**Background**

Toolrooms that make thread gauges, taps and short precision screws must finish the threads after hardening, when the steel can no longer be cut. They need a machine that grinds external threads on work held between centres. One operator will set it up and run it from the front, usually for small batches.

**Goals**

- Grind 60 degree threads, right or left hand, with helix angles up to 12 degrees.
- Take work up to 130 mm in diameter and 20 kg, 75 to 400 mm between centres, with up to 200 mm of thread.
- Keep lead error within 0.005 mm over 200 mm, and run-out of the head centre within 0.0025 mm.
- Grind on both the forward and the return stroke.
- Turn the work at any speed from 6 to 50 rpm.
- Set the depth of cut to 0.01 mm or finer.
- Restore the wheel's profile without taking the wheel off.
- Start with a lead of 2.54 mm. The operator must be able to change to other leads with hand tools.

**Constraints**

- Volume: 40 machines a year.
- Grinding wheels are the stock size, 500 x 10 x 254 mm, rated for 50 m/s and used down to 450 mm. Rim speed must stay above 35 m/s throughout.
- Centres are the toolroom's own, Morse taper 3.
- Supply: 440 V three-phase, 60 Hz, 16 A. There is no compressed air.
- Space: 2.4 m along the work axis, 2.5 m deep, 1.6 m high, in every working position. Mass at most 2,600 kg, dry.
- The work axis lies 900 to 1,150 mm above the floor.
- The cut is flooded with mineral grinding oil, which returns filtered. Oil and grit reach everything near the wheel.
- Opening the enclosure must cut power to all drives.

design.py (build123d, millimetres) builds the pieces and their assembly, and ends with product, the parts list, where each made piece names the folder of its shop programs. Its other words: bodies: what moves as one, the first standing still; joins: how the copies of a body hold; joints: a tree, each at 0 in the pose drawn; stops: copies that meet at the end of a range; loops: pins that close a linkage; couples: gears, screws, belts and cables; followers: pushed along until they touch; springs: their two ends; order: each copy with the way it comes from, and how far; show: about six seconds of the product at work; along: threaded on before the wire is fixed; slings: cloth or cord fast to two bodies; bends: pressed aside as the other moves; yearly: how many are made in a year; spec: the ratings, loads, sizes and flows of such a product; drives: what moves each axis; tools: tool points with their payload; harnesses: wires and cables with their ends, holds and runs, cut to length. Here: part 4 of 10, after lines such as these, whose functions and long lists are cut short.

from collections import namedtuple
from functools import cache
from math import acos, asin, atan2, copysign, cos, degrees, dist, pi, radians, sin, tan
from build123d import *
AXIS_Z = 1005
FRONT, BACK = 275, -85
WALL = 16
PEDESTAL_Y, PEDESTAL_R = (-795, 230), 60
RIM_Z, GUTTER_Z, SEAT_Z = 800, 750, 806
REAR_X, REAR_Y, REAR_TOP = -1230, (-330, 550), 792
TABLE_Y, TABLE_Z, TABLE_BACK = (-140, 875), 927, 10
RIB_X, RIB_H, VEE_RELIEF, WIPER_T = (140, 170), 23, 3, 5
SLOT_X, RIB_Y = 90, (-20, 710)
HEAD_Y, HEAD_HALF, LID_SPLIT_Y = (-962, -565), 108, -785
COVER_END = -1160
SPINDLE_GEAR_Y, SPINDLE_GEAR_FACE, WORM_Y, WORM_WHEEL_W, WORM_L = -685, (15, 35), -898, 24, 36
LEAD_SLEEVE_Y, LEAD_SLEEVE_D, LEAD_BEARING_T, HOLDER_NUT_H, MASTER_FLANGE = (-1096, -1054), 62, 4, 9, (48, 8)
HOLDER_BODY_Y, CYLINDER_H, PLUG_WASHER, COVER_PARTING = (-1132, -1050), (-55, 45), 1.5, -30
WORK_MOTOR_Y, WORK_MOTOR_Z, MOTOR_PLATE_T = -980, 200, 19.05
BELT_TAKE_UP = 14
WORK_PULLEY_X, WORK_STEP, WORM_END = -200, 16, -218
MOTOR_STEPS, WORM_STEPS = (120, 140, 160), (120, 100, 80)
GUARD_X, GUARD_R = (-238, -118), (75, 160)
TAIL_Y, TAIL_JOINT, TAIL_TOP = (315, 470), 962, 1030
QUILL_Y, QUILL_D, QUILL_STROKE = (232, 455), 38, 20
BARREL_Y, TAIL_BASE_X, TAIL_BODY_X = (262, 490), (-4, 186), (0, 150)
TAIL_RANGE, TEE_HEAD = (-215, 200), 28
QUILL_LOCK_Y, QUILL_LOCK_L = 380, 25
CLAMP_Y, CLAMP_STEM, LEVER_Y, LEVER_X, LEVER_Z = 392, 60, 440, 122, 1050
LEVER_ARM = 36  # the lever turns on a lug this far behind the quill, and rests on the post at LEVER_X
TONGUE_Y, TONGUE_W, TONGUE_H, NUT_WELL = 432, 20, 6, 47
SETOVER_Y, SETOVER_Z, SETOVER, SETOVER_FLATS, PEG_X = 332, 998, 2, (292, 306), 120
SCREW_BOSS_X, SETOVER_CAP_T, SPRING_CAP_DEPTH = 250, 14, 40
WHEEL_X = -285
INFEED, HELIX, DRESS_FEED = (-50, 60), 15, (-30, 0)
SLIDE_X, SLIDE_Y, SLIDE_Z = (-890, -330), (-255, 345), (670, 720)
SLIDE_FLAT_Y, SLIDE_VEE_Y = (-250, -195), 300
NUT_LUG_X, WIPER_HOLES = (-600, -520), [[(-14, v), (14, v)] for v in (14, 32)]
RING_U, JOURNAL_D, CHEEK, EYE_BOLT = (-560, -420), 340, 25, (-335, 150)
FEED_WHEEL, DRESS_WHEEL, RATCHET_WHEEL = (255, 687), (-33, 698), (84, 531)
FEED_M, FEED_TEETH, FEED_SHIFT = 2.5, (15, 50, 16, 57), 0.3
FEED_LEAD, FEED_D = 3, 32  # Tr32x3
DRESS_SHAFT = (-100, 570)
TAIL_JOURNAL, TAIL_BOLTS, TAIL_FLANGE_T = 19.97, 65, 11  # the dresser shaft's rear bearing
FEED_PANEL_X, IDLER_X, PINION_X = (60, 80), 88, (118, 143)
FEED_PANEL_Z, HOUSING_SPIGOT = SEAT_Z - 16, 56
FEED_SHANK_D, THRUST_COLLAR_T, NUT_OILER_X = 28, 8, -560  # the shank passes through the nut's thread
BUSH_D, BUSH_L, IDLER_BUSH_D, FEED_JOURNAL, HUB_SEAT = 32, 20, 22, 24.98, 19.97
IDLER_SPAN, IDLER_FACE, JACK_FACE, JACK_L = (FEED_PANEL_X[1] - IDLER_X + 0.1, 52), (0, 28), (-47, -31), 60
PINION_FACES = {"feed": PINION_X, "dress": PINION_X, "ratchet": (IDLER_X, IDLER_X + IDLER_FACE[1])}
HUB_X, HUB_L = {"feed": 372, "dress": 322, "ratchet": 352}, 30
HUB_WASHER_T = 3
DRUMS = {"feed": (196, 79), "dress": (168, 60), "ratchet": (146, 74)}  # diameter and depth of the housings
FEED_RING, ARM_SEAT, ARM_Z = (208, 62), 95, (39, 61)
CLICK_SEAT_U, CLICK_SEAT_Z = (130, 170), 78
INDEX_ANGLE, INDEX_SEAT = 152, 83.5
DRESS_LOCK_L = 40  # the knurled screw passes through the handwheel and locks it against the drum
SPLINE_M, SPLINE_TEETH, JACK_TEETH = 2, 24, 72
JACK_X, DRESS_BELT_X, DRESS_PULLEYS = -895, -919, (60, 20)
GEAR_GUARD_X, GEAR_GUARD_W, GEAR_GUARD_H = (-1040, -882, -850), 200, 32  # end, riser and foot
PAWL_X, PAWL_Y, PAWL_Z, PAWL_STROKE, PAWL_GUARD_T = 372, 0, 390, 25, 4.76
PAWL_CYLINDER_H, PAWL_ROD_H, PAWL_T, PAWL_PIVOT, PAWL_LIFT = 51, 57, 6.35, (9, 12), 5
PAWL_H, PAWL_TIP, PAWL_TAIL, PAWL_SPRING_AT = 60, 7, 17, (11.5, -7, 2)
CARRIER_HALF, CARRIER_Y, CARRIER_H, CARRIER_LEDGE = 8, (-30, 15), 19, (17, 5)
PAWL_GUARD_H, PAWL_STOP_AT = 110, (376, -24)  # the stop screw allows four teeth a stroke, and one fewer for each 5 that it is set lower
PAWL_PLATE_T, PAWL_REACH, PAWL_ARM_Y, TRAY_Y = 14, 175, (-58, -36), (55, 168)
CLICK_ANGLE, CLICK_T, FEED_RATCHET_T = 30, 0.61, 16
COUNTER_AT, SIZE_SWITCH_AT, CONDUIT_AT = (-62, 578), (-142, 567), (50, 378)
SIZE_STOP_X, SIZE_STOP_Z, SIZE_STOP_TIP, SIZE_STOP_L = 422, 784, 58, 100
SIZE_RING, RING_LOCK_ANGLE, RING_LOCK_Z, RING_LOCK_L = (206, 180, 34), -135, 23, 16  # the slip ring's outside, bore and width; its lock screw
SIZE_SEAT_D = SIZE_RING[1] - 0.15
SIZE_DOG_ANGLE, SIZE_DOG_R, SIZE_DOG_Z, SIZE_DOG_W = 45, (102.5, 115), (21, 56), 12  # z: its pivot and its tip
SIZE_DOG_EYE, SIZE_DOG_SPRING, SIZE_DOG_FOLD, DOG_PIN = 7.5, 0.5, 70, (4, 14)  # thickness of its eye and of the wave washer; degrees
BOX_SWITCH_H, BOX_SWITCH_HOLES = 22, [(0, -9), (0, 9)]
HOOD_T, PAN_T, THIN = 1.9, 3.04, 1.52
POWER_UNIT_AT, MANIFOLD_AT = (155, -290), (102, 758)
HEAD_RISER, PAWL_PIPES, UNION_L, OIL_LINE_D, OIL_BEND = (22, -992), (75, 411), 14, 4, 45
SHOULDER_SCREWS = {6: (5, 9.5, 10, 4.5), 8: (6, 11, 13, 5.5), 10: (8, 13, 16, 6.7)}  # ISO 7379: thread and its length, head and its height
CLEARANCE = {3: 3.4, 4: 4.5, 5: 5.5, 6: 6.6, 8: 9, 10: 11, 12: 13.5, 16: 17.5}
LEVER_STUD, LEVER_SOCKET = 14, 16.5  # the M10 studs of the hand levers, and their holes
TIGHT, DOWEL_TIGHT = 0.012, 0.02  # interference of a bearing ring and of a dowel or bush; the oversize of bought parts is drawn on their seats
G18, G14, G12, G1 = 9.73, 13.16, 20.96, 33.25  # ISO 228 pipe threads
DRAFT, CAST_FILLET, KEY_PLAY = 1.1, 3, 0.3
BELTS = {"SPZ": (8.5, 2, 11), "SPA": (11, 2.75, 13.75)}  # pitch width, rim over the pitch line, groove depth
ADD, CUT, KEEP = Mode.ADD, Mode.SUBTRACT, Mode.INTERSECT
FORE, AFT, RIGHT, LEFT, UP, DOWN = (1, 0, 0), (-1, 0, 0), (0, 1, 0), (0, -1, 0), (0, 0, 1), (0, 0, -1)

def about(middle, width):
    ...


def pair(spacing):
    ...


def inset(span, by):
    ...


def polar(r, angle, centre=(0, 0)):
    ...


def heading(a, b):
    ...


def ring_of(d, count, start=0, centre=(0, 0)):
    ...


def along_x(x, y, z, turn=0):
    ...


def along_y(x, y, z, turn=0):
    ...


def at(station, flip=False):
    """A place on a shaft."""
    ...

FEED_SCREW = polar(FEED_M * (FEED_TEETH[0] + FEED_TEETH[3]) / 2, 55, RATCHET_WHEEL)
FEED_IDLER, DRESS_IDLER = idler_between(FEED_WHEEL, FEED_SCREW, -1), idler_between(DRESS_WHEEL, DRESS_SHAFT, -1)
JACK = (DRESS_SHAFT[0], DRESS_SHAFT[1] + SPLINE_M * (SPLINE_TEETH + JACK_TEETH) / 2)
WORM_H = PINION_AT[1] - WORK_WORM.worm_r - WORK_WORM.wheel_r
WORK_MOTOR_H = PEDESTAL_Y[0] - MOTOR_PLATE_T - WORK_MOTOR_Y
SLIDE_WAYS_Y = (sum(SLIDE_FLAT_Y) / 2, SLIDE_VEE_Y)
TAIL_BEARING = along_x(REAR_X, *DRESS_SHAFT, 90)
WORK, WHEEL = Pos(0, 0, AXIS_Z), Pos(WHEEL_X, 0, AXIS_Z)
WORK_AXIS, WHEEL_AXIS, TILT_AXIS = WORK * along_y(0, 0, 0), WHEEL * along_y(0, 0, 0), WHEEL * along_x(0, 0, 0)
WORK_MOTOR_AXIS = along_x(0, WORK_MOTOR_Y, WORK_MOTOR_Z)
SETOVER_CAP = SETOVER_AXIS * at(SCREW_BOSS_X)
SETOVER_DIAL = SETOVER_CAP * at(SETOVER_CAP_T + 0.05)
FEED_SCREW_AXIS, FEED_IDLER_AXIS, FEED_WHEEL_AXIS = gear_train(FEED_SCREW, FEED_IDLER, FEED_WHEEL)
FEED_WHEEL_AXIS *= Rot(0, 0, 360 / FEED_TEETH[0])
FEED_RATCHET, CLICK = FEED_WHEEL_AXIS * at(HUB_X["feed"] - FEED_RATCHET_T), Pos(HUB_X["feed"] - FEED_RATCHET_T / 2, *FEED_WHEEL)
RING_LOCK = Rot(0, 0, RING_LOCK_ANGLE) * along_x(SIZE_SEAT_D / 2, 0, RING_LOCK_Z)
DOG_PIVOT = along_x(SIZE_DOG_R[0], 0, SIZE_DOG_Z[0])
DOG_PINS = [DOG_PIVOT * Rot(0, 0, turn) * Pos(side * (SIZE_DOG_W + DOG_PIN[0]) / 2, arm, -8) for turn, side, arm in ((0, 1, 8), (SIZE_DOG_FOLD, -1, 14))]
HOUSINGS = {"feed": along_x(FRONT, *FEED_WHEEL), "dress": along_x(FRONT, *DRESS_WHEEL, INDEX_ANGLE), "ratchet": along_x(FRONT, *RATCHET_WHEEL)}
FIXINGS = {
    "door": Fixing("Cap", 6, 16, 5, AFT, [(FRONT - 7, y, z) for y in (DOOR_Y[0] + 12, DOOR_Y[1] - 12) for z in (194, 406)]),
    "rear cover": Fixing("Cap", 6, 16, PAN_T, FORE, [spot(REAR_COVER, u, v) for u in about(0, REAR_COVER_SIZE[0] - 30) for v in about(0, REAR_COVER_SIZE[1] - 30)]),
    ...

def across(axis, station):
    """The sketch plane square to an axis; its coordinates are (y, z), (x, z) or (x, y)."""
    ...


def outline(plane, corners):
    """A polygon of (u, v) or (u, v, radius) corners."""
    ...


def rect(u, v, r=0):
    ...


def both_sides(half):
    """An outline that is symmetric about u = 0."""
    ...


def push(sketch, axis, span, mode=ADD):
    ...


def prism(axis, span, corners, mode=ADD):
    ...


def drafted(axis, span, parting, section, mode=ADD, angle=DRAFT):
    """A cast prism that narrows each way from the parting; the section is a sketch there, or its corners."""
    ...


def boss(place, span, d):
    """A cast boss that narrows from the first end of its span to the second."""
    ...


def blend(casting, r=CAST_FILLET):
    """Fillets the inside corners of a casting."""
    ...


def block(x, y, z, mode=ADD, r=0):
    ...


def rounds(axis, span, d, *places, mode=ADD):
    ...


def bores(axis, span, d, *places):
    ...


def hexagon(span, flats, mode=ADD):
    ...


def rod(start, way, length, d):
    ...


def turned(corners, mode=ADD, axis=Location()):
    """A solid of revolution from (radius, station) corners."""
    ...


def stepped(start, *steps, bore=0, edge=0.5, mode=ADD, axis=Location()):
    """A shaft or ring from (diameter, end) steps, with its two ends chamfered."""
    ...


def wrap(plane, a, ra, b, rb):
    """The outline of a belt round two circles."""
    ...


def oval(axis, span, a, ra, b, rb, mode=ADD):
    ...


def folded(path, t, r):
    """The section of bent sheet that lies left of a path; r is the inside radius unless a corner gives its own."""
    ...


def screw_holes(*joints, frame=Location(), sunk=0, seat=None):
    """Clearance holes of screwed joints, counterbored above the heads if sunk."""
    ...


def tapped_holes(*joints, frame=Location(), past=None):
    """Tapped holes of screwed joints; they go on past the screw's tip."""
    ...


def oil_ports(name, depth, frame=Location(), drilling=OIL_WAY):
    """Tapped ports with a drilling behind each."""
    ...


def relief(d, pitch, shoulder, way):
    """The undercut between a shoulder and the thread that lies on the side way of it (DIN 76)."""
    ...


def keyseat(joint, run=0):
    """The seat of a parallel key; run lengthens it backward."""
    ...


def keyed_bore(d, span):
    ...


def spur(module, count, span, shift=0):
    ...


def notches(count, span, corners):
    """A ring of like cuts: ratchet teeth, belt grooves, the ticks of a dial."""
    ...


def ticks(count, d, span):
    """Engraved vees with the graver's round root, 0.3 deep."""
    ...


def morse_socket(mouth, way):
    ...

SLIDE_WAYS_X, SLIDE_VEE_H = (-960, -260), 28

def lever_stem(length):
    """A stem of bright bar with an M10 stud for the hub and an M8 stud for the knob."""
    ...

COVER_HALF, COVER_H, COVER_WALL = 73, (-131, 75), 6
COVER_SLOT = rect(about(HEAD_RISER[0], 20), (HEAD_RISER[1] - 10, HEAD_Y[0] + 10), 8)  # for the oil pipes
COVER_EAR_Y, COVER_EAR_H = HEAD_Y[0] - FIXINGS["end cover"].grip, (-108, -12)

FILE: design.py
def end_cover_body(stock=False):
    """The cover's outside, with its parting across the end face."""
    lean = tan(radians(DRAFT))

    def half(end, chamfer_h, r):
        way = 1 if end > COVER_PARTING else -1
        start, shoulder, drawn = COVER_PARTING - 10 * way, end - way * chamfer_h, lambda h: way * (h - COVER_PARTING) * lean
        with BuildPart() as body:
            prism("Y", (COVER_END - 5, HEAD_Y[0] + 20), both_sides([(COVER_HALF - drawn(start), start), (COVER_HALF - drawn(shoulder), shoulder, r), (44, end, r)]))
            prism("X", about(0, 200), [(COVER_END + drawn(h), h) for h in (start, end)] + [(HEAD_Y[0] + 4.5 - drawn(h), h) for h in (end, start)], KEEP)
            fillet([e for e in body.faces().sort_by(Axis.Y)[0].edges() if abs(e.center().Z - start) > 1], 5)
            split(bisect_by=across("Z", COVER_PARTING), keep=Keep.TOP if way > 0 else Keep.BOTTOM)
        return body.part

    halves = [half(COVER_H[0], 28, 14), half(COVER_H[1], 30, 8)]
    with BuildPart() as cover:
        add(halves)
        drafted("Z", COVER_EAR_H, COVER_PARTING, [(-100, HEAD_Y[0] + 4.5), (-100, COVER_EAR_Y - 4), (0.2 - COVER_HALF, COVER_EAR_Y - 4, CAST_FILLET), (0.2 - COVER_HALF, COVER_EAR_Y - 14), (-60, COVER_EAR_Y - 14), (-60, HEAD_Y[0] + 4.5)])
        if not stock:
            split(bisect_by=across("Y", HEAD_Y[0]))
    return cover.part


def end_cover_core(past):
    low, high = inset(COVER_H, COVER_WALL)
    with BuildPart() as core:
        prism("Y", (COVER_END + COVER_WALL + 2, HEAD_Y[0] + past), both_sides([(41.5, low, 8), (65, low + 24.5, 8), (66.5, COVER_PARTING), (65, high - 26.5, 4), (41.5, high, 4)]))
        fillet(core.faces().sort_by(Axis.Y)[0].edges(), 3)
    return core.part


def make_end_cover():
    with BuildPart() as cover:
        add(end_cover_body())
        add(end_cover_core(1), mode=CUT)
        prism("Z", about(COVER_H[0], 2 * COVER_WALL + 2), COVER_SLOT, CUT)
        bores("X", (-COVER_HALF, 0), CLEARANCE[16], (sum(LEAD_SLEEVE_Y) / 2, 0))
        screw_holes("end cover", frame=WORK, sunk=5, seat=21)
    return cover.part


# y; how far it stands in front, behind, above and below; depth of the creases
GAITER_ROWS = [(-562, 43, 43, 43, 43, 0), (-547, 43, 43, 43, 43, 0), (-535, 58, 46, 47, 100, 2), (-490, 76, 44, 46, 152, 5), (-445, 84, 42, 48, 156, 6), (-400, 94, 52, 62, 166, 6),
               (-355, 94, 76, 82, 156, 5), (-310, 100, 78, 96, 152, 5), (-270, 94, 76, 106, 138, 3), (-252, 71, 71, 71, 71, 0), (-237, 71, 71, 71, 71, 0)]


def make_gaiter():
    def section(k, wall):
        y, front, behind, above, below, crease = GAITER_ROWS[k]
        points = []
        for n in range(24):
            fold = crease * sin(radians(105 * n + 50 * k)) - wall
            points.append(Vector(((behind if 6 < n < 18 else front) + fold) * cos(radians(15 * n)), y, ((above if n < 12 else below) + fold) * sin(radians(15 * n))))
        return Wire([Edge.make_spline(points, periodic=True, parameters=list(range(25)))])

    with BuildPart() as gaiter:
        for wall, mode in ((0, ADD), (0.98, CUT)):
            add(Solid.make_loft([section(k, wall) for k in range(len(GAITER_ROWS))], ruled=True), mode=mode)
    return gaiter.part


def make_work_motor():
    """Foot motor with a domed fan cowl; x points from its axis to the feet."""
    with BuildPart() as motor:
        turned([(0, -112), (45, -112), (58, -86, 10), (138, -64, 36), (145, -20), (145, 148), (147, 148), (147, 154), (144, 154), (142, 205, 48), (85, 228, 40), (0, 232)])
        prism("Z", (-35, 150), [(WORK_MOTOR_H, -138), (WORK_MOTOR_H, 138), (WORK_MOTOR_H - 16, 138), (WORK_MOTOR_H - 16, 96), (100, 90), (100, -90), (WORK_MOTOR_H - 16, -96), (WORK_MOTOR_H - 16, -138)])
        prism("Y", (135, 198), rect((-38, 56), (-9, 69), 4))
        prism("Y", (148, 198), rect((-34, 52), (-5, 65), 2), CUT)
        block((-34, -14), (148, 186), (8, 62))
        block((40, 52), (189, 198), (-5, 65))
        bores("X", (50, 56), 19, (CONDUIT_AT[1] - WORK_MOTOR_Z, CONDUIT_AT[0]))
        tapped_holes("terminal box", frame=WORK_MOTOR_AXIS)
        with BuildSketch(across("Z", 208)) as vents:
            for x in range(-84, 85, 12):
                with Locations((x, 0)):
                    SlotOverall(2 * (98**2 - x**2) ** 0.5, 6, rotation=90)
        push(vents.sketch, "Z", (208, 240), CUT)
        bores("Z", (196, 240), 24, *ring_of(232, 4, 80))
        rounds("Z", (196, 210), 14, *ring_of(232, 4, 80))
        for angle in (118, 152):
            revolve(outline(Plane.XZ, rect((144, 146), (10, 90))).rotate(Axis.Z, angle), Axis.Z, 24)
            add([rod((*polar(145, angle + a), z), (*polar(1, angle + a), 0), 2, 4) for a in (2, 22) for z in (15, 85)])  # the rating plate's rivets
        bores("Z", (-112, -60), 28.2)
        for x, _, z in FIXINGS["work motor"].places:
            prism("X", (WORK_MOTOR_H - 16, WORK_MOTOR_H), rect(about(z - WORK_MOTOR_Z, CLEARANCE[12] + BELT_TAKE_UP), about(x, CLEARANCE[12]), 6.5), CUT)
    return motor.part


def make_work_motor_shaft():
    with BuildPart() as shaft:
        stepped(WORK_PULLEY_X, (28, -60))
        keyseat("work motor")
    return shaft.part


MOTOR_PLATE = Pos(0, PEDESTAL_Y[0], WORK_MOTOR_Z)


def make_motor_plate():
    with BuildPart() as plate:
        prism("Y", (-MOTOR_PLATE_T, 0), rect((-60, 175), (-160, 146), 10))
        screw_holes("motor plate", frame=MOTOR_PLATE, sunk=12)
        tapped_holes("work motor", frame=MOTOR_PLATE)
    return plate.part


def make_terminal_box_lid():
    with BuildPart() as lid:
        prism("Y", (198, 202), rect((-40, 58), (-11, 71), 5))
        for knuckle in (3, 57):
            rounds("Z", about(knuckle, 14), 5, (-41, 198.5))
        screw_holes("terminal box", frame=WORK_MOTOR_AXIS)
    return lid.part


def make_conduit():
    with BuildPart() as conduit:
        stepped(-14, (25, 0), *[(d, 10 * k + end) for k in range(12) for d, end in ((30, 7), (26, 10))], (32, 129), bore=19)
    return conduit.part


def vee_groove(belt):
    """A pulley's groove of 38 degrees: half its width at the rim and at the root, and its depth."""
    width, over, depth = BELTS[belt]
    return width / 2 + over * tan(radians(19)), width / 2 - (depth - over) * tan(radians(19)), depth


def vee_pulley(belt, diameters, step, bore, set_screw=None, hub=0):
    """With a hub diameter, a plain hub one step long follows the grooves."""
    over, (top, foot, depth) = BELTS[belt][1], vee_groove(belt)
    rim = []
    for k, d in enumerate(diameters):
        r, z = d / 2 + over, (k + 0.5) * step
        rim += [(r, k * step), (r, z - top), (r - depth, z - foot), (r - depth, z + foot), (r, z + top), (r, (k + 1) * step)]
    length = len(diameters) * step
    if hub:
        rim += [(hub / 2, length), (hub / 2, length + step)]
        length += step
    with BuildPart() as pulley:
        turned([(0, 0), *rim, (0, length)])
        keyed_bore(bore, (0, length))
        if set_screw:
            stepped(0, (8, 36), (9, max(diameters)), edge=0, mode=CUT, axis=along_y(0, 0, set_screw))
    return pulley.part


def make_work_motor_pulley():
    return vee_pulley("SPZ", MOTOR_STEPS, WORK_STEP, 28, WORK_STEP / 2)


def make_worm_pulley():
    return vee_pulley("SPZ", WORM_STEPS, WORK_STEP, 16)


def make_vee_belt(belt, d, other, other_d):
    width, over, depth = BELTS[belt]
    under = depth - over - 3
    path = wrap(Plane.XY, (0, 0), d / 2, other, other_d / 2).face().outer_wire()
    start = path @ 0
    out = (path % 0).cross(Vector(UP))
    out *= 1 if out.dot(start - Vector(*other) / 2) > 0 else -1
    top, foot = width / 2 + over * tan(radians(19)), width / 2 - under * tan(radians(19))
    with BuildPart() as loop:
        sweep(outline(Plane(start, x_dir=out, z_dir=path % 0), [(over, -top), (over, top), (-under, foot), (-under, -foot)]), path)
    return loop.part


WORM_FROM_MOTOR = (WORM_Y - WORK_MOTOR_Y, AXIS_Z + WORM_H - WORK_MOTOR_Z)
PILLARS = [(y - WORK_MOTOR_Y, z - WORK_MOTOR_Z) for _, y, z in FIXINGS["guard lid"].places]

def guard_outline(span, less=0, mode=ADD):
    oval("Z", span, (0, 0), GUARD_R[1] - less, WORM_FROM_MOTOR, GUARD_R[0] - less, mode)


def make_guard_plate():
    with BuildPart() as plate:
        guard_outline((0, THIN))
        bores("Z", (0, THIN), 40)
        bores("Z", (0, THIN), 70, WORM_FROM_MOTOR)
        bores("Z", (0, THIN), CLEARANCE[8], *PILLARS)
    return plate.part


def make_guard_band():
    depth = GUARD_X[1] - GUARD_X[0] - 2 * THIN
    with BuildPart() as band:
        guard_outline((0, depth))
        guard_outline((0, depth), THIN, CUT)
    return band.part


def make_guard_lid():
    with BuildPart() as lid:
        guard_outline((0, THIN))
        bores("Z", (0, THIN), CLEARANCE[8], *PILLARS)
    return lid.part


def make_pillar(length, d, flats):
    with BuildPart() as pillar:
        hexagon((0, length), flats)
        rounds("Z", (length, length + 14), d)
        bores("Z", (0, 18), d)
    return pillar.part


# =====================================================================================================
# Tailstock
TAIL_BASE = Pos(0, 0, TABLE_Z)
RIB_GROOVE = [(RIB_X[0] - 1.1, -1), (RIB_X[1] + 0.04, -1), (RIB_X[1] + 0.04, RIB_H + 2), (RIB_X[0] + RIB_H - 0.1, RIB_H + 2), (RIB_X[0] + RIB_H - 0.1, RIB_H)]
BARREL_D, BARREL_NOSE_R, SCREW_BOSS_D, OIL_CUP_Y = 84, 5, 68, 285
QUILL_PIN_SLOT = rect(about(0, 10.1), (LEVER_Y - 5, LEVER_Y + QUILL_STROKE + 5), 4.9)
TAIL_POCKETS = [(TONGUE_H + 1, rect((38, 170), about(TONGUE_Y, TONGUE_W), 8.5)), (NUT_WELL, rect(about(PEG_X, 20 + 2 * SETOVER), about(SETOVER_Y, 22), 9))]


def make_tailstock_base():
    top = TAIL_JOINT - TABLE_Z
    with BuildPart() as base:
        block(TAIL_BASE_X, TAIL_Y, (0, top), r=6)
        block((50, TAIL_BODY_X[1]), about(TONGUE_Y, TONGUE_W - 0.04), (top, top + TONGUE_H), r=3)
        prism("Y", TAIL_Y, RIB_GROOVE, CUT)
        bores("Z", (0, top), CLEARANCE[12], (SLOT_X, CLAMP_Y))
        bores("Z", (0, top), 16, (PEG_X, SETOVER_Y))
    return base.part


def make_setover_nut():
    height = SETOVER_Z - TAIL_JOINT
    with BuildPart() as nut:
        stepped(-25, (16.03, 0), (20, height + 9))
        bores("X", (-10, 10), 10, (0, height))
    return nut.part


def tailstock_casting(stock=0):
    sole, top, screw_h = TAIL_JOINT - AXIS_Z, TAIL_TOP - AXIS_Z, SETOVER_Z - AXIS_Z
    (near, far), end = inset(BARREL_Y, -stock), SCREW_BOSS_X + stock
    with BuildPart() as flask:
        drafted("Z", about(0, 120), screw_h / 2, rect((-60, end), (near, far)))
    with BuildPart() as body:
        drafted("Z", (sole - stock, top), screw_h / 2, rect(TAIL_BODY_X, (SETOVER_Y - 36, TAIL_Y[1]), 14))
        fillet(body.faces().sort_by(Axis.Z)[-1].edges(), 12)
        turned([(0, near), (BARREL_D / 2, near, 0 if stock else BARREL_NOSE_R), (BARREL_D / 2, far), (0, far)], axis=along_y(0, 0, 0))
        rounds("X", (0, end), SCREW_BOSS_D, (SETOVER_Y, screw_h))
        boss(Pos(LEVER_X, LEVER_Y), (top - 12, LEVER_Z - AXIS_Z - 0.1 + stock), 25)
        drafted("Z", (-36, LEVER_Z - AXIS_Z - 0.1 + stock), screw_h / 2, rect(about(-LEVER_ARM, 24), about(LEVER_Y, 24), 8))
        boss(Pos(0, OIL_CUP_Y), (30, LEVER_Z - AXIS_Z - 0.1 + stock), 23)
        blend(body.part)
        if stock:
            add(flask.part, mode=KEEP)
    return body.part


def make_tailstock_body():
    sole, top, screw_h = TAIL_JOINT - AXIS_Z, TAIL_TOP - AXIS_Z, SETOVER_Z - AXIS_Z
    with BuildPart() as body:
        add(tailstock_casting())
        bores("Y", BARREL_Y, QUILL_D)
        prism("Z", (0, 50), QUILL_PIN_SLOT, CUT)
        for depth, corners in TAIL_POCKETS:
            prism("Z", (sole, sole + depth), corners, CUT)
        stepped(96, (20, SCREW_BOSS_X - 6), (30, SCREW_BOSS_X), edge=0, mode=CUT, axis=along_x(0, SETOVER_Y, screw_h))
        bores("Z", (sole, top), 18, (SLOT_X, CLAMP_Y))
        bores("Z", (0, 46), 8, (0, OIL_CUP_Y))
        bores("X", (-BARREL_D / 2, 0), 10, (QUILL_LOCK_Y, 0))
        bores("Z", (top, 50), 8, (-LEVER_ARM, LEVER_Y))
        tapped_holes("spring cap", "setover cap", frame=WORK)
    return body.part


def make_quill():
    with BuildPart() as quill:
        stepped(0, (QUILL_D - 0.03, QUILL_Y[1] - QUILL_Y[0]), bore=16, edge=1.5)
        morse_socket(0, 1)
        bores("Y", (-QUILL_D / 2, 0), 10 - DOWEL_TIGHT, (0, LEVER_Y - QUILL_Y[0]))
    return quill.part


def make_spring_cap():
    with BuildPart() as cap:
        stepped(0, (78, 8), (42, 46), edge=1.5)
        bores("Z", (0, SPRING_CAP_DEPTH), 30)
        screw_holes("spring cap", frame=WORK_AXIS * at(BARREL_Y[1]))
    return cap.part


QUILL_LEVER, HANDLE_RISE = Pos(LEVER_X, LEVER_Y, LEVER_Z), 28
QUILL_HANDLE = Pos(30, 0, 14) * Rot(0, 90 - HANDLE_RISE, 0)
QUILL_PIVOT = Pos(-LEVER_ARM, LEVER_Y, LEVER_Z)


def make_quill_lever():
    with BuildPart() as lever:
        block((-LEVER_X - LEVER_ARM - 10, 45), about(0, 25.4), (0, 22))
        add(QUILL_HANDLE * Solid.make_cylinder(40, 40), mode=CUT)
        add(QUILL_HANDLE * rod((0, 0, 0), DOWN, LEVER_SOCKET, 10), mode=CUT)
        bores("Z", (0, 22), 10.03, (-LEVER_X - LEVER_ARM, 0))
        block(about(3 - LEVER_X, 18), about(0, 10.1), (0, 22), CUT, 4.9)
    return lever.part


def make_quill_handle():
    with BuildPart() as handle:
        turned([(0, -LEVER_STUD), (4.5, -LEVER_STUD), (5, 0.5 - LEVER_STUD), (5, 0), (7, 0), (10, 88), (10, 112, 7), (0, 112)])
        relief(10, 1.5, 0, -1)
    return handle.part


def make_shoulder_screw(d, length):
    thread_d, thread_l, head_d, head_h = SHOULDER_SCREWS[d]
    with BuildPart() as screw:
        stepped(-thread_l, (thread_d, 0), (d, length), (head_d, length + head_h))
        hexagon((length + 0.4 * head_h, length + head_h), d / 2, CUT)
    return screw.part


def make_tee_bolt():
    with BuildPart() as bolt:
        block(about(0, 23), about(0, TEE_HEAD), (-8.8, 0), r=2)
        stepped(-1, (12, 135))
    return bolt.part


CLAMP_LEVER = Pos(11, 0, 38) * Rot(0, 45, 0)


def make_clamp_nut():
    with BuildPart() as nut:
        turned([(0, 0), (19, 0), (19, 6), (17, 8), (17, 32), (5, 44), (0, 44)])
        bores("Z", (0, 22), 12)
        add(CLAMP_LEVER * rod((0, 0, 1), DOWN, LEVER_SOCKET + 1, 10), mode=CUT)
    return nut.part


def make_clamp_lever():
    return lever_stem(CLAMP_STEM)


def make_setover_screw():
    with BuildPart() as screw:
        stepped(104, (10, 138), (16, SCREW_BOSS_X - 5.95), (28, SCREW_BOSS_X - 0.05), (9.97, SETOVER_FLATS[1]))
        relief(10, 1, 138, -1)
        for side in (-1, 1):
            block(about(5 * side, 2), about(0, 10), SETOVER_FLATS, CUT)
    return screw.part


def make_setover_cap():
    with BuildPart() as cap:
        stepped(0, (82, 8), (40, SETOVER_CAP_T), bore=10, edge=1.5)
        screw_holes("setover cap", frame=SETOVER_CAP)
    return cap.part


def make_setover_dial():
    with BuildPart() as dial:
        stepped(0, (32, 16), (20, 24), bore=10, edge=1)
        ticks(20, 32, (0, 4))
        tapped_holes("setover dial", frame=SETOVER_DIAL)
    return dial.part


def make_oil_cup():
    with BuildPart() as cup:
        stepped(-8, (8, 0), (12, 8), (20, 20), (23, 26), edge=1)
    return cup.part


# =====================================================================================================
# Feed works
FEED_PANEL, FEED_PANEL_T, FEED_PANEL_TOP = Pos(FEED_PANEL_X[0], 0, 0), FEED_PANEL_X[1] - FEED_PANEL_X[0], SEAT_Z - 0.5
FEED_BOSSES = [(FEED_SCREW, 52), (DRESS_SHAFT, 52), (FEED_IDLER, 36), (DRESS_IDLER, 36), *[(p[1:], 24) for p in FIXINGS["feed thrust"].places]]
TOOLING_HOLES = [(-130, 640), (0, 570), (200, 680), (110, 750), (-70, 760)]


def feed_panel_casting():
    """With stock on its bosses and on both sides of its flange."""
    parting, top = FEED_PANEL_T / 2, FEED_PANEL_TOP + 3
    with BuildPart() as panel:
        drafted("X", about(parting, 16), parting, [(-150, 525, 40), (-60, 525, 40), (190, 562, 30), (230, 660, 40), (230, top), (-150, top)])
        drafted("X", (-32, parting), parting, rect((-150, 230), (FEED_PANEL_Z - 3, top)))
        drafted("X", about(parting, 16), parting, rect((-50, 65), (610, 745), 30), CUT, -2)
        for (place, d), end in ((b, end) for b in FEED_BOSSES for end in about(parting, FEED_PANEL_T + 5)):
            boss(along_x(0, *place), (parting, end), d)
        blend(panel.part)
    return panel.part


def make_feed_panel():
    with BuildPart() as panel:
        add(feed_panel_casting())
        block((-40, FEED_PANEL_T), (-160, 240), (500, FEED_PANEL_TOP), KEEP)
        block((-40, 0), (-160, 240), (500, FEED_PANEL_Z), CUT)
        bores("X", (0, FEED_PANEL_T), BUSH_D - DOWEL_TIGHT, FEED_SCREW, DRESS_SHAFT)
        bores("X", (0, FEED_PANEL_T), 12, FEED_IDLER, DRESS_IDLER)
        bores("X", (0, FEED_PANEL_T), CLEARANCE[6], *TOOLING_HOLES)
        screw_holes("feed panel", frame=FEED_PANEL, sunk=9)
        screw_holes("feed thrust", frame=FEED_PANEL, sunk=4)
    return panel.part


FEED_SCREW_END, FEED_COLLAR, CHECK_NUT_X = NUT_LUG_X[0] + INFEED[0] - 20, FEED_PANEL_X[0] - 11, (112, 136)
SPLINE_X = tuple(JACK_X + face + travel for face, travel in zip(inset(JACK_FACE, -2), INFEED))


def feed_shaft(start, key, *shank):
    """Journal, gear seat and check nut thread, alike on the feed screw and the dresser shaft."""
    stepped(start, *shank, (FEED_JOURNAL, CHECK_NUT_X[0]), (20, CHECK_NUT_X[1]), edge=1)
    relief(20, 1.5, CHECK_NUT_X[0], 1)
    keyseat(key)


def make_feed_screw():
    with BuildPart() as screw:
        feed_shaft(FEED_SCREW_END, "feed screw", (FEED_D, NUT_LUG_X[1] + INFEED[1]), (FEED_SHANK_D, FEED_COLLAR - THRUST_COLLAR_T))
    return screw.part


def make_dresser_shaft():
    with BuildPart() as shaft:
        feed_shaft(SPLINE_X[0] - 2, "dress shaft", (FEED_D, FEED_COLLAR))
        spur(SPLINE_M, SPLINE_TEETH, SPLINE_X)
        stepped(REAR_X + 2, (TAIL_JOURNAL, SPLINE_X[0]), edge=1.5)
    return shaft.part


def make_tail_bearing():
    with BuildPart() as unit:
        for bolt in pair(TAIL_BOLTS):
            oval("Z", (0, TAIL_FLANGE_T), (0, 0), 23.5, bolt, 12)
        stepped(TAIL_FLANGE_T - 1, (40, 20), edge=1)
        bores("Z", (0, 20), 20.05)
        screw_holes("tail bearing", frame=TAIL_BEARING)
    return unit.part


def make_feed_gear():
    with BuildPart() as gear:
        spur(FEED_M, FEED_TEETH[3], (0, 22), -FEED_SHIFT)
        keyed_bore(25, (0, 22))
    return gear.part


def make_idler_pinion():
    with BuildPart() as pinion:
        spur(FEED_M, FEED_TEETH[2], IDLER_FACE, FEED_SHIFT)
        stepped(IDLER_SPAN[0], (34, 32), (30.04, IDLER_SPAN[1]))
        bores("Z", IDLER_SPAN, IDLER_BUSH_D - DOWEL_TIGHT)
    return pinion.part


def make_idler_gear():
    with BuildPart() as gear:
        spur(FEED_M, FEED_TEETH[1], (0, 20), -FEED_SHIFT)
        bores("Z", (0, 20), 30)
    return gear.part


def make_idler_stud():
    with BuildPart() as stud:
        stepped(-18, (12, 0), (17.96, JACK_L + 4))
        relief(12, 1.75, 0, -1)
        hexagon((JACK_L + 0.2, JACK_L + 8), 24)
    return stud.part


def pinion_shaft(which):
    face, hub = PINION_FACES[which], HUB_X[which]
    with BuildPart() as shaft:
        stepped(face[0], (FEED_JOURNAL, hub), (HUB_SEAT, hub + HUB_L - 1), (12, hub + HUB_L + HUB_WASHER_T + 12))
        relief(12, 1.75, hub + HUB_L - 1, 1)
        spur(FEED_M, FEED_TEETH[0], face, FEED_SHIFT)
        keyseat(which)
    return shaft.part


def make_feed_pinion():
    return pinion_shaft("feed")


def make_dress_pinion():
    return pinion_shaft("dress")


def make_ratchet_pinion():
    return pinion_shaft("ratchet")


HOUSING_BOSSES = {which: inset((PINION_FACES[which][1] - FRONT, hub - FRONT), 0.1) for which, hub in HUB_X.items()}
DRUM_PLUGS = {which: Rot(0, 0, angle) * along_x(DRUMS[which][0] / 2, 0, 35) for which, angle in (("feed", 165), ("dress", 20))}
FEED_OILER = along_y(0, DRUMS["feed"][0] / 2, 36)


def drum_hollow(which):
    """The cast hollow between a housing's boss and its drum."""
    d, top = DRUMS[which][0], max(DRUMS[which][1], HOUSING_BOSSES[which][1]) + 5
    turned([(27, 12, 4), (d / 2 - 16, 12, 4), (d / 2 - 13, top), (24, top)], CUT)


def housing_casting(which, d):
    """With stock all over its outside; d is the drum's largest diameter."""
    (back, front), stock = HOUSING_BOSSES[which], 3
    with BuildPart() as housing:
        for end, across_end in ((back - stock, 48 + 2 * stock), (DRUMS[which][1] + stock, d + 2 * stock), (front + stock, HOUSING_SPIGOT)):
            boss(Location(), (-stock, end), across_end)
        drum_hollow(which)
        blend(housing.part)
        bores("Z", (front + stock, front + 50), 70)
    return housing.part


def pinion_housing(which):
    """A hollow drum on the bed's front, with a long bushed boss that passes through the wall."""
    (d, depth), (back, front) = DRUMS[which], HOUSING_BOSSES[which]
    stepped(0, (d, depth), edge=1.5)
    stepped(back, (48, -WALL), (HOUSING_SPIGOT - 0.15, front))
    drum_hollow(which)
    bores("Z", (front, front + depth), 70)
    stepped(back, (BUSH_D - DOWEL_TIGHT, back + BUSH_L), (27, front - BUSH_L), (BUSH_D - DOWEL_TIGHT, front), edge=0, mode=CUT)
    screw_holes(f"{which} housing", frame=HOUSINGS[which])


def make_feed_housing():
    d, depth = DRUMS["feed"]
    with BuildPart() as housing:
        stepped(FEED_RING[1], (FEED_RING[0], depth), edge=1.5)
        pinion_housing("feed")
        block((ARM_SEAT, d), about(0, d), (ARM_Z[0] - 1, FEED_RING[1]), CUT)
        prism("Z", (FEED_RING[1], depth), [(u, FEED_RING[0] / 2 - 0.4 + abs(u)) for u in (0, 1, -1)], CUT)  # index mark
        add([FEED_OILER * rod((0, 0, 0), DOWN, length, hole) for length, hole in ((18, 8), (d / 2, 7))], mode=CUT)
        add(DRUM_PLUGS["feed"] * rod((0, 0, 0), DOWN, 20, G12), mode=CUT)
        tapped_holes("stop arm", frame=HOUSINGS["feed"])
    return housing.part


def stop_arm_casting():
    """With stock on its foot and on the seat of the click."""
    stop_h, stop_x = SIZE_STOP_Z - FEED_WHEEL[1], SIZE_STOP_X - FRONT
    with BuildPart() as arm:
        drafted("Z", ARM_Z, ARM_Z[0], [(ARM_SEAT - 3, -23), (168, -23, 4), (168, 12, 20), (142, stop_h + 16, 6), (112, stop_h + 16, 6), (ARM_SEAT + 5, 23), (ARM_SEAT - 3, 23)])
        drafted("Z", (ARM_Z[0], 98), ARM_Z[0], rect((138, 166), (-21, 3.5), 3))
        drafted("Z", (ARM_Z[0], stop_x + 12), ARM_Z[0], rect((114, 140), about(stop_h, 28), 6))
        blend(arm.part, 2)
    return arm.part


def make_stop_arm():
    with BuildPart() as arm:
        add(stop_arm_casting())
        split(bisect_by=across("X", ARM_SEAT))
        block(CLICK_SEAT_U, (0, 10), (CLICK_SEAT_Z, 100), CUT)
        bores("X", (110, 145), 10, (SIZE_STOP_Z - FEED_WHEEL[1], SIZE_STOP_X - FRONT))
        screw_holes("stop arm", frame=HOUSINGS["feed"], sunk=60)
        tapped_holes("click", frame=HOUSINGS["feed"])
    return arm.part


def make_dress_housing():
    with BuildPart() as housing:
        pinion_housing("dress")
        split(bisect_by=across("X", INDEX_SEAT), keep=Keep.BOTTOM)
        add(DRUM_PLUGS["dress"] * rod((0, 0, 0), DOWN, 20, G14), mode=CUT)
        tapped_holes("index", frame=HOUSINGS["dress"])
    return housing.part


def make_dial_index():
    d, depth = DRUMS["dress"]
    with BuildPart() as index:
        prism("X", (INDEX_SEAT, 97), [(-9, 2, 5), (9, 2, 5), (9, 68), (0, 78), (-9, 68)])
        block((INDEX_SEAT, d / 2 + 1), about(0, 20), (depth - 2, 80), CUT)
        screw_holes("index", frame=HOUSINGS["dress"], sunk=10)
    return index.part


def make_socket_plug(d, collar, height):
    with BuildPart() as plug:
        stepped(-12, (d, 0), (collar, height), edge=1)
        hexagon((height - 5, height), round(d / 2.1), CUT)
    return plug.part


def make_ratchet_housing():
    with BuildPart() as housing:
        pinion_housing("ratchet")
    return housing.part


FEED_HANDLE, DRESS_HANDLE, DRESS_KNOB = (88, 0, 68), (69, 0, 52), (*polar(74, 180), FRONT + DRUMS["dress"][1] - HUB_X["dress"] + DRESS_LOCK_L)
DISHES = {"feed": [(0, HUB_L + 3), (21, HUB_L + 3), (26, 22, 4), (72, 30, 14), (81, 72), (0, 72)],
          "dress": [(0, HUB_L + 3), (19, HUB_L + 3), (22, 24, 3), (50, 26, 10), (57, 56), (0, 56)],
          "ratchet": [(0, 36), (32, 36, 2), (34, 28, 2), (58, 30, 5), (63, 52), (0, 52)]}
DIALS, DIAL_TICKS = {"feed": (0, 14), "dress": (14, 36)}, 50  # 0.0002 inch of feed a tick
CLICK_TURN = CLICK_ANGLE - heading((0, 0), tuple(Plane(FEED_WHEEL_AXIS).x_dir)[1:])
CLICK_NOTCHES = 90, (0, FEED_RATCHET_T), [polar(r, CLICK_TURN + a) for r, a in ((103, 0), (107.5, -1.6), (107.5, 1.6))]
RATCHET_NOTCHES = 100, (18, 38), [(76, 0.8), polar(80.5, -3.1), (80.5, 0)]  # undercut by 10 degrees


def handwheel_casting(which, d, width):
    """With stock all over its outside."""
    stock = 3
    with BuildPart() as wheel:
        boss(Location(), (-stock, width + stock), d + 2 * stock)
        turned(DISHES[which], CUT)
    return wheel.part


def dish(which, seat):
    """The cast dish of a handwheel, its nut's seat and its keyed bore."""
    turned(DISHES[which], CUT)
    bores("Z", (HUB_L, HUB_L + 10), seat)
    keyed_bore(20, (0, HUB_L))


def make_feed_handwheel():
    seat, width = SIZE_SEAT_D / 2, SIZE_RING[2]
    with BuildPart() as wheel:
        turned([(0, 0), (seat, 0), (seat, width), (100, width), (100, 68, 6), (0, 68)])
        dish("feed", 52)
        bores("Z", (50, 68), 10, FEED_HANDLE[:2])
        tapped_holes("feed ratchet", frame=FEED_WHEEL_AXIS * at(HUB_X["feed"]))
    return wheel.part


def make_size_ring():
    """Carries the ticks and the size dog; it is slipped round to set the size, and again by what is dressed off the wheel."""
    outside, bore, width = SIZE_RING
    with BuildPart() as ring:
        stepped(0, (outside, width - 0.1), bore=bore)
        ticks(DIAL_TICKS, outside, DIALS["feed"])
        block((SIZE_DOG_R[0], outside), about(0, 40), (DIALS["feed"][1], width), CUT)
        add(RING_LOCK * rod((0, 0, -1), UP, 15, 10), mode=CUT)
        add([DOG_PIVOT * rod((0, 0, 0), DOWN, 15, SHOULDER_SCREWS[6][0]), *[pin * rod((0, 0, -9), UP, 20, DOG_PIN[0] - DOWEL_TIGHT) for pin in DOG_PINS]], mode=CUT)
    return ring.part


def make_size_dog():
    """A latch. Feeding in, it stands against a pin and meets the size stop screw. Winding back, it folds aside and passes the screw, turn after turn, until a finger raises it again."""
    half, length, height = SIZE_DOG_W / 2, SIZE_DOG_Z[1] - SIZE_DOG_Z[0], SIZE_DOG_R[1] - SIZE_DOG_R[0]
    with BuildPart() as dog:
        prism("Z", (0, height), both_sides([(half, -half, half - 0.5), (half, length)]))
        block(about(0, SIZE_DOG_W), (-half, half + 1), (SIZE_DOG_EYE, height), CUT)
        bores("Z", (0, height), 6.02)
    return dog.part


def make_feed_ratchet():
    with BuildPart() as ratchet:
        stepped(0, (214, FEED_RATCHET_T), bore=120, edge=0)
        notches(*CLICK_NOTCHES)
        screw_holes("feed ratchet", frame=FEED_RATCHET)
    return ratchet.part


def make_click_spring():
    nose = [polar(r, CLICK_ANGLE + a) for r, a in ((111.5, 3.5), (105, 0), (111.5, -3.5))]
    with BuildPart() as click:
        prism("X", about(0, 12), folded([*nose, (134, 0), (165, 0)], CLICK_T, 2.5))
        screw_holes("click", frame=CLICK)
    return click.part


def make_dress_handwheel():
    with BuildPart() as wheel:
        turned([(0, 0), (30, 0), (34, 14), (84, 14), (84, 52, 4), (0, 52)])
        dish("dress", 46)
        ticks(DIAL_TICKS, 168, DIALS["dress"])
        bores("Z", (34, 52), 10, DRESS_HANDLE[:2], DRESS_KNOB[:2])
        bores("Z", (0, 34), CLEARANCE[10], DRESS_KNOB[:2])
    return wheel.part


def make_ratchet_wheel():
    with BuildPart() as wheel:
        turned([(0, 0), (75, 0), (75, 18), (80, 18), (80, 38), (75, 38), (75, 48, 3), (0, 48)])
        dish("ratchet", 36)
        notches(*RATCHET_NOTCHES)
    return wheel.part


def make_machine_handle():
    with BuildPart() as handle:
        with BuildSketch(Plane.XZ):
            with BuildLine():
                Polyline((0, 105), (0, -14), (5, -14), (5, 0), (10, 0), (10, 6))
                Spline((10, 6), (7, 22), (10.5, 48), (15, 74), (11, 96), (3, 105))
                Line((3, 105), (0, 105))
            make_face()
        revolve(axis=Axis.Z)
    return handle.part


def make_thumb_screw(length, d):
    with BuildPart() as screw:
        stepped(-length, (10, 0), (18, 12), (d, 22), edge=1.5)
    return screw.part


PAWL_BRACKET, PAWL = Pos(FRONT, 0, PAWL_Z), Pos(PAWL_X, PAWL_Y, PAWL_Z)
PAWL_CARRIER = PAWL * at(PAWL_ROD_H)
PAWL_AXIS = PAWL_CARRIER * along_x(CARRIER_HALF, *PAWL_PIVOT)


def pawl_bracket_casting():
    """With stock on its back and on the cylinder's seat."""
    with BuildPart() as bracket:
        drafted("X", (-3, 126), -3, rect((-25, 52), (-17, 5), 3))
        prism("Z", (-20, 10), [(127, 22), (127, 60), (104, 60)], CUT)
        drafted("X", (-3, PAWL_PLATE_T), -3, [(-60, 22, 6), (-28, 22, 6), (-28, -20, 6), (40, -20, 10), (55, -70, 6), (168, -70, 6), (168, 40, 10), (110, 58, 10), (0, 58), (-60, 63, 6)])
        blend(bracket.part)
    return bracket.part


def make_pawl_bracket():
    with BuildPart() as bracket:
        add(pawl_bracket_casting())
        split(bisect_by=Plane.YZ)
        block(about(PAWL_X - FRONT, 50), (-30, 60), (0, 10), CUT)
        bores("X", (0, PAWL_PLATE_T), 30, (PAWL_PIPES[0], PAWL_PIPES[1] - PAWL_Z))
        screw_holes("pawl bracket", frame=PAWL_BRACKET)
        screw_holes("pawl arm", "drip tray", frame=PAWL_BRACKET, sunk=7)
        tapped_holes("pawl cylinder", frame=PAWL_BRACKET, past=10)
    return bracket.part


def pawl_arm_casting():
    """With stock on both ends."""
    foot, end, parting = PAWL_PLATE_T - 3, PAWL_REACH + 3, PAWL_ARM_Y[0]
    with BuildPart() as arm:
        drafted("Y", PAWL_ARM_Y, parting, [(foot, 25), (40, 35, 6), (85, 37), (112, 30, 6), (160, 43), (160, 79), (135, 70), (85, 68), (32, 66, 6), (foot, 59)])
        drafted("Y", (parting, -14), parting, rect((140, end), (42, 90), 3))
        blend(arm.part)
    return arm.part


def make_pawl_arm():
    with BuildPart() as arm:
        add(pawl_arm_casting())
        block((PAWL_PLATE_T, PAWL_REACH), (-70, 0), (0, 100), KEEP)
        tapped_holes("pawl arm", "pawl guard", frame=PAWL_BRACKET)
    return arm.part


def drip_tray_body():
    """With stock on its back."""
    with BuildPart() as tray:
        drafted("Y", TRAY_Y, sum(TRAY_Y) / 2, [(PAWL_PLATE_T - 3.5, 0), (PAWL_PLATE_T - 3.5, -76), (37, -80, 6), (43, -95, 6), (85, -95, 4), (85, -50), (107, -12), (107, 0, 3)])
    return tray.part


def drip_tray_core(past):
    with BuildPart() as core:
        drafted("Y", inset(TRAY_Y, 9), sum(TRAY_Y) / 2, [(32, past), (32, -70, 8), (76, -70, 8), (76, -47), (97, -10), (97, past)])
        fillet([e for face in core.faces().filter_by(Axis.Y) for e in face.edges() if e.center().Z < past - 2], CAST_FILLET)
    return core.part


def make_drip_tray():
    with BuildPart() as tray:
        add(drip_tray_body())
        add(drip_tray_core(5), mode=CUT)
        split(bisect_by=across("X", PAWL_PLATE_T))
        tapped_holes("drip tray", frame=PAWL_BRACKET)
    return tray.part


def make_pawl_guard():
    with BuildPart() as guard:
        prism("Y", (-62, -14), folded([(PAWL_REACH + PAWL_GUARD_T, 42), (PAWL_REACH + PAWL_GUARD_T, PAWL_GUARD_H), (90, PAWL_GUARD_H)], PAWL_GUARD_T, 6))
        tapped_holes("pawl stop", frame=PAWL_BRACKET)
        screw_holes("pawl guard", frame=PAWL_BRACKET)
    return guard.part


def make_pawl_cylinder():
    with BuildPart() as cylinder:
        block(about(0, 38), about(0, 38), (0, PAWL_CYLINDER_H), r=4)
        bores("Z", (10, PAWL_CYLINDER_H), 10.1)
        bores("Z", (10, 16 + PAWL_STROKE), 16.1)
        screw_holes("pawl cylinder", frame=PAWL)
        oil_ports("pawl cylinder", 14, PAWL)
    return cylinder.part


def make_pawl_rod():
    with BuildPart() as piston:
        stepped(10, (16, 16), (10, PAWL_ROD_H))
        bores("Z", (PAWL_ROD_H - 14, PAWL_ROD_H), 4)
    return piston.part


def make_pawl_carrier():
    reach, ledge = CARRIER_LEDGE
    with BuildPart() as carrier:
        prism("X", about(0, 2 * CARRIER_HALF), [(CARRIER_Y[0], 0), (CARRIER_Y[1], 0), (CARRIER_Y[1], CARRIER_H, 6), (CARRIER_Y[0], CARRIER_H)])
        block((0, reach), CARRIER_Y, (0, ledge))
        bores("X", about(0, 2 * CARRIER_HALF), 5, PAWL_PIVOT)
        bores("Z", (PAWL_SPRING_AT[2], ledge), 5.5, PAWL_SPRING_AT[:2])
        screw_holes("pawl", frame=PAWL_CARRIER, sunk=CARRIER_H, seat=8)
    return carrier.part


def make_feed_pawl():
    """A hook that rides up over the teeth, pulls them down, and rests clear of the wheel. The pull and the spring hold its toe on the carrier."""
    toe, ledge, crown = CARRIER_Y[1], CARRIER_LEDGE[1], PAWL_H + 6
    with BuildPart() as pawl:
        prism("Z", (0, PAWL_T), [(toe, ledge), (toe, 15, 5), (0, 40, 10), (0, PAWL_H, 2), (PAWL_TIP, PAWL_H), (0, crown), (-7, crown, 3), (-7, 28, 4), (-11, 23, 2), (-11, PAWL_TAIL),
                                 (-2, PAWL_TAIL, 2), (3, ledge + 1.5, 3), (toe - 3, ledge)])
        bores("Z", (0, PAWL_T), 6.02, PAWL_PIVOT)
    return pawl.part


COUNTER, MANIFOLD = along_x(FRONT, *COUNTER_AT), along_x(FRONT, *MANIFOLD_AT)


def make_stroke_counter():
    with BuildPart() as counter:
        prism("Z", (0, 6), rect((0, 53), (-12, 31), 6))
        stepped(0, (66, 38), (68, 44), (66, 75), edge=3)
        stepped(44, (64, 75), (26, 90), (14, 104), edge=2, axis=Pos(-3, -48))
        block(about(-3, 7), about(-48, 18), (102, 124), r=3)
        bores("Z", (73, 75), 36)
        screw_holes("counter", frame=COUNTER)
    return counter.part


def make_box_switch(push_button=False):
    with BuildPart() as switch:
        block(about(0, 34), about(0, 32), (0, BOX_SWITCH_H), r=3)
        bores("Z", (0, BOX_SWITCH_H), CLEARANCE[4], *BOX_SWITCH_HOLES)
        if push_button:
            stepped(-23, (10, -19), (15, -15), axis=along_y(0, 0, BOX_SWITCH_H / 2))
    return switch.part


def make_oil_manifold():
    with BuildPart() as manifold:
        block(about(0, 116), (-12, 50), (0, 20), r=3)
        screw_holes("oil manifold", frame=MANIFOLD)
        oil_ports("manifold", 14, MANIFOLD)
        rounds("Z", (20, 22), 9, *[(u, 30) for u in (-42, -14, 14, 42)])
    return manifold.part


# =====================================================================================================
# Wheelhead
SLIDE_U, NUT_LUG_U, SLIDE_W = ([v - zero for v in span] for span, zero in ((SLIDE_X, WHEEL_X), (NUT_LUG_X, WHEEL_X), (SLIDE_Z, AXIS_Z)))
NUT_AT, JACK_AT, JACK_U = (FEED_SCREW[0], FEED_SCREW[1] - AXIS_Z), (JACK[0], JACK[1] - AXIS_Z), JACK_X - WHEEL_X
SLIDE_BAY_Y = (-180, 250)
SLIDE_VEE = [(SLIDE_VEE_Y + y, SLIDE_W[0] + SLIDE_VEE_H - h) for y, h in both_sides([(36, 36), (3, 3), (3, -2)])]
SLIDE_OIL_GROOVE = rect(inset(SLIDE_U, 70), about(SLIDE_WAYS_Y[0], 8), 3.2)


def wheel_slide_casting(stock=0):
    """Stock lies in the ring."""
    (sole, top), (y, w) = SLIDE_W, NUT_AT
    with BuildPart() as slide:
        block(SLIDE_U, SLIDE_Y, SLIDE_W, r=5)
        prism("X", RING_U, both_sides([(235, top), (205, -45, 20), (240, -45), (240, 0)]))
        prism("X", (RING_U[0], RING_U[1] - 20), both_sides([(205, top + 8, 15), (186, -110, 12), (90, -196, 80)]), CUT)
        for span in ((SLIDE_U[0] + 30, NUT_LUG_U[0] - 20), (NUT_LUG_U[1] + 20, SLIDE_U[1] - 25)):
            block(span, SLIDE_BAY_Y, (sole, top - 20), CUT, 25)
        prism("X", NUT_LUG_U, [(y - 38, sole + 5), (y - 38, w - 38, 30), (y + 38, w - 38, 30), (y + 38, sole + 5)])
        rounds("X", (JACK_U, SLIDE_U[0] + 28), 40, JACK_AT)
        bores("X", RING_U, JOURNAL_D - 2 * stock)
    return slide.part


def make_wheel_slide():
    with BuildPart() as slide:
        add(wheel_slide_casting())
        prism("X", SLIDE_U, SLIDE_VEE, CUT)
        prism("Z", (SLIDE_W[0], SLIDE_W[0] + 1.5), SLIDE_OIL_GROOVE, CUT)
        bores("X", NUT_LUG_U, 46, NUT_AT)
        stepped(NUT_AT[1], (7, SLIDE_W[1] - 12), (8, SLIDE_W[1]), edge=0, mode=CUT, axis=Pos(NUT_OILER_X - WHEEL_X, NUT_AT[0]))
        bores("X", (JACK_U, JACK_U + 22), 12, JACK_AT)
        bores("Z", (SLIDE_W[1] - 28, SLIDE_W[1]), 16, (SLIDE_U[1] - 60, SLIDE_WAYS_Y[0]), (SLIDE_U[1] - 60, 266))  # for eye bolts
        tapped_holes("feed nut", "ring cap", "gear guard", "rear wipers", "front wipers", frame=WHEEL)
    return slide.part


GEAR_GUARD = Pos(0, JACK[0], SLIDE_Z[1])


def make_gear_guard():
    """A roof over the jack gear and its well, notched for the belt."""
    end, riser, foot = GEAR_GUARD_X
    with BuildPart() as guard:
        prism("Y", about(0, GEAR_GUARD_W), folded([(foot, THIN), (riser, THIN), (riser, GEAR_GUARD_H), (end, GEAR_GUARD_H)], THIN, THIN))
        block((DRESS_BELT_X - 4, DRESS_BELT_X + 19), (-38, GEAR_GUARD_W), (0, GEAR_GUARD_H), CUT, 4)
        screw_holes("gear guard", frame=GEAR_GUARD)
    return guard.part


def make_wiper(vee):
    with BuildPart() as wiper:
        prism("Z", (0, WIPER_T), both_sides([(3, 25), (28, 0), (36, 0), (36, 40, 4)] if vee else [(27, 0), (27, 22, 4)]))
        bores("Z", (0, WIPER_T), CLEARANCE[4], *WIPER_HOLES[vee])
    return wiper.part

def make_feed_nut():
    with BuildPart() as nut:
        stepped(-12, (74, 0), (45.98, 60), bore=FEED_D)
        screw_holes("feed nut", frame=FEED_SCREW_AXIS * at(NUT_LUG_X[0]))
        bores("Y", (0, 24), 5, (0, NUT_OILER_X - NUT_LUG_X[0]))
    return nut.part
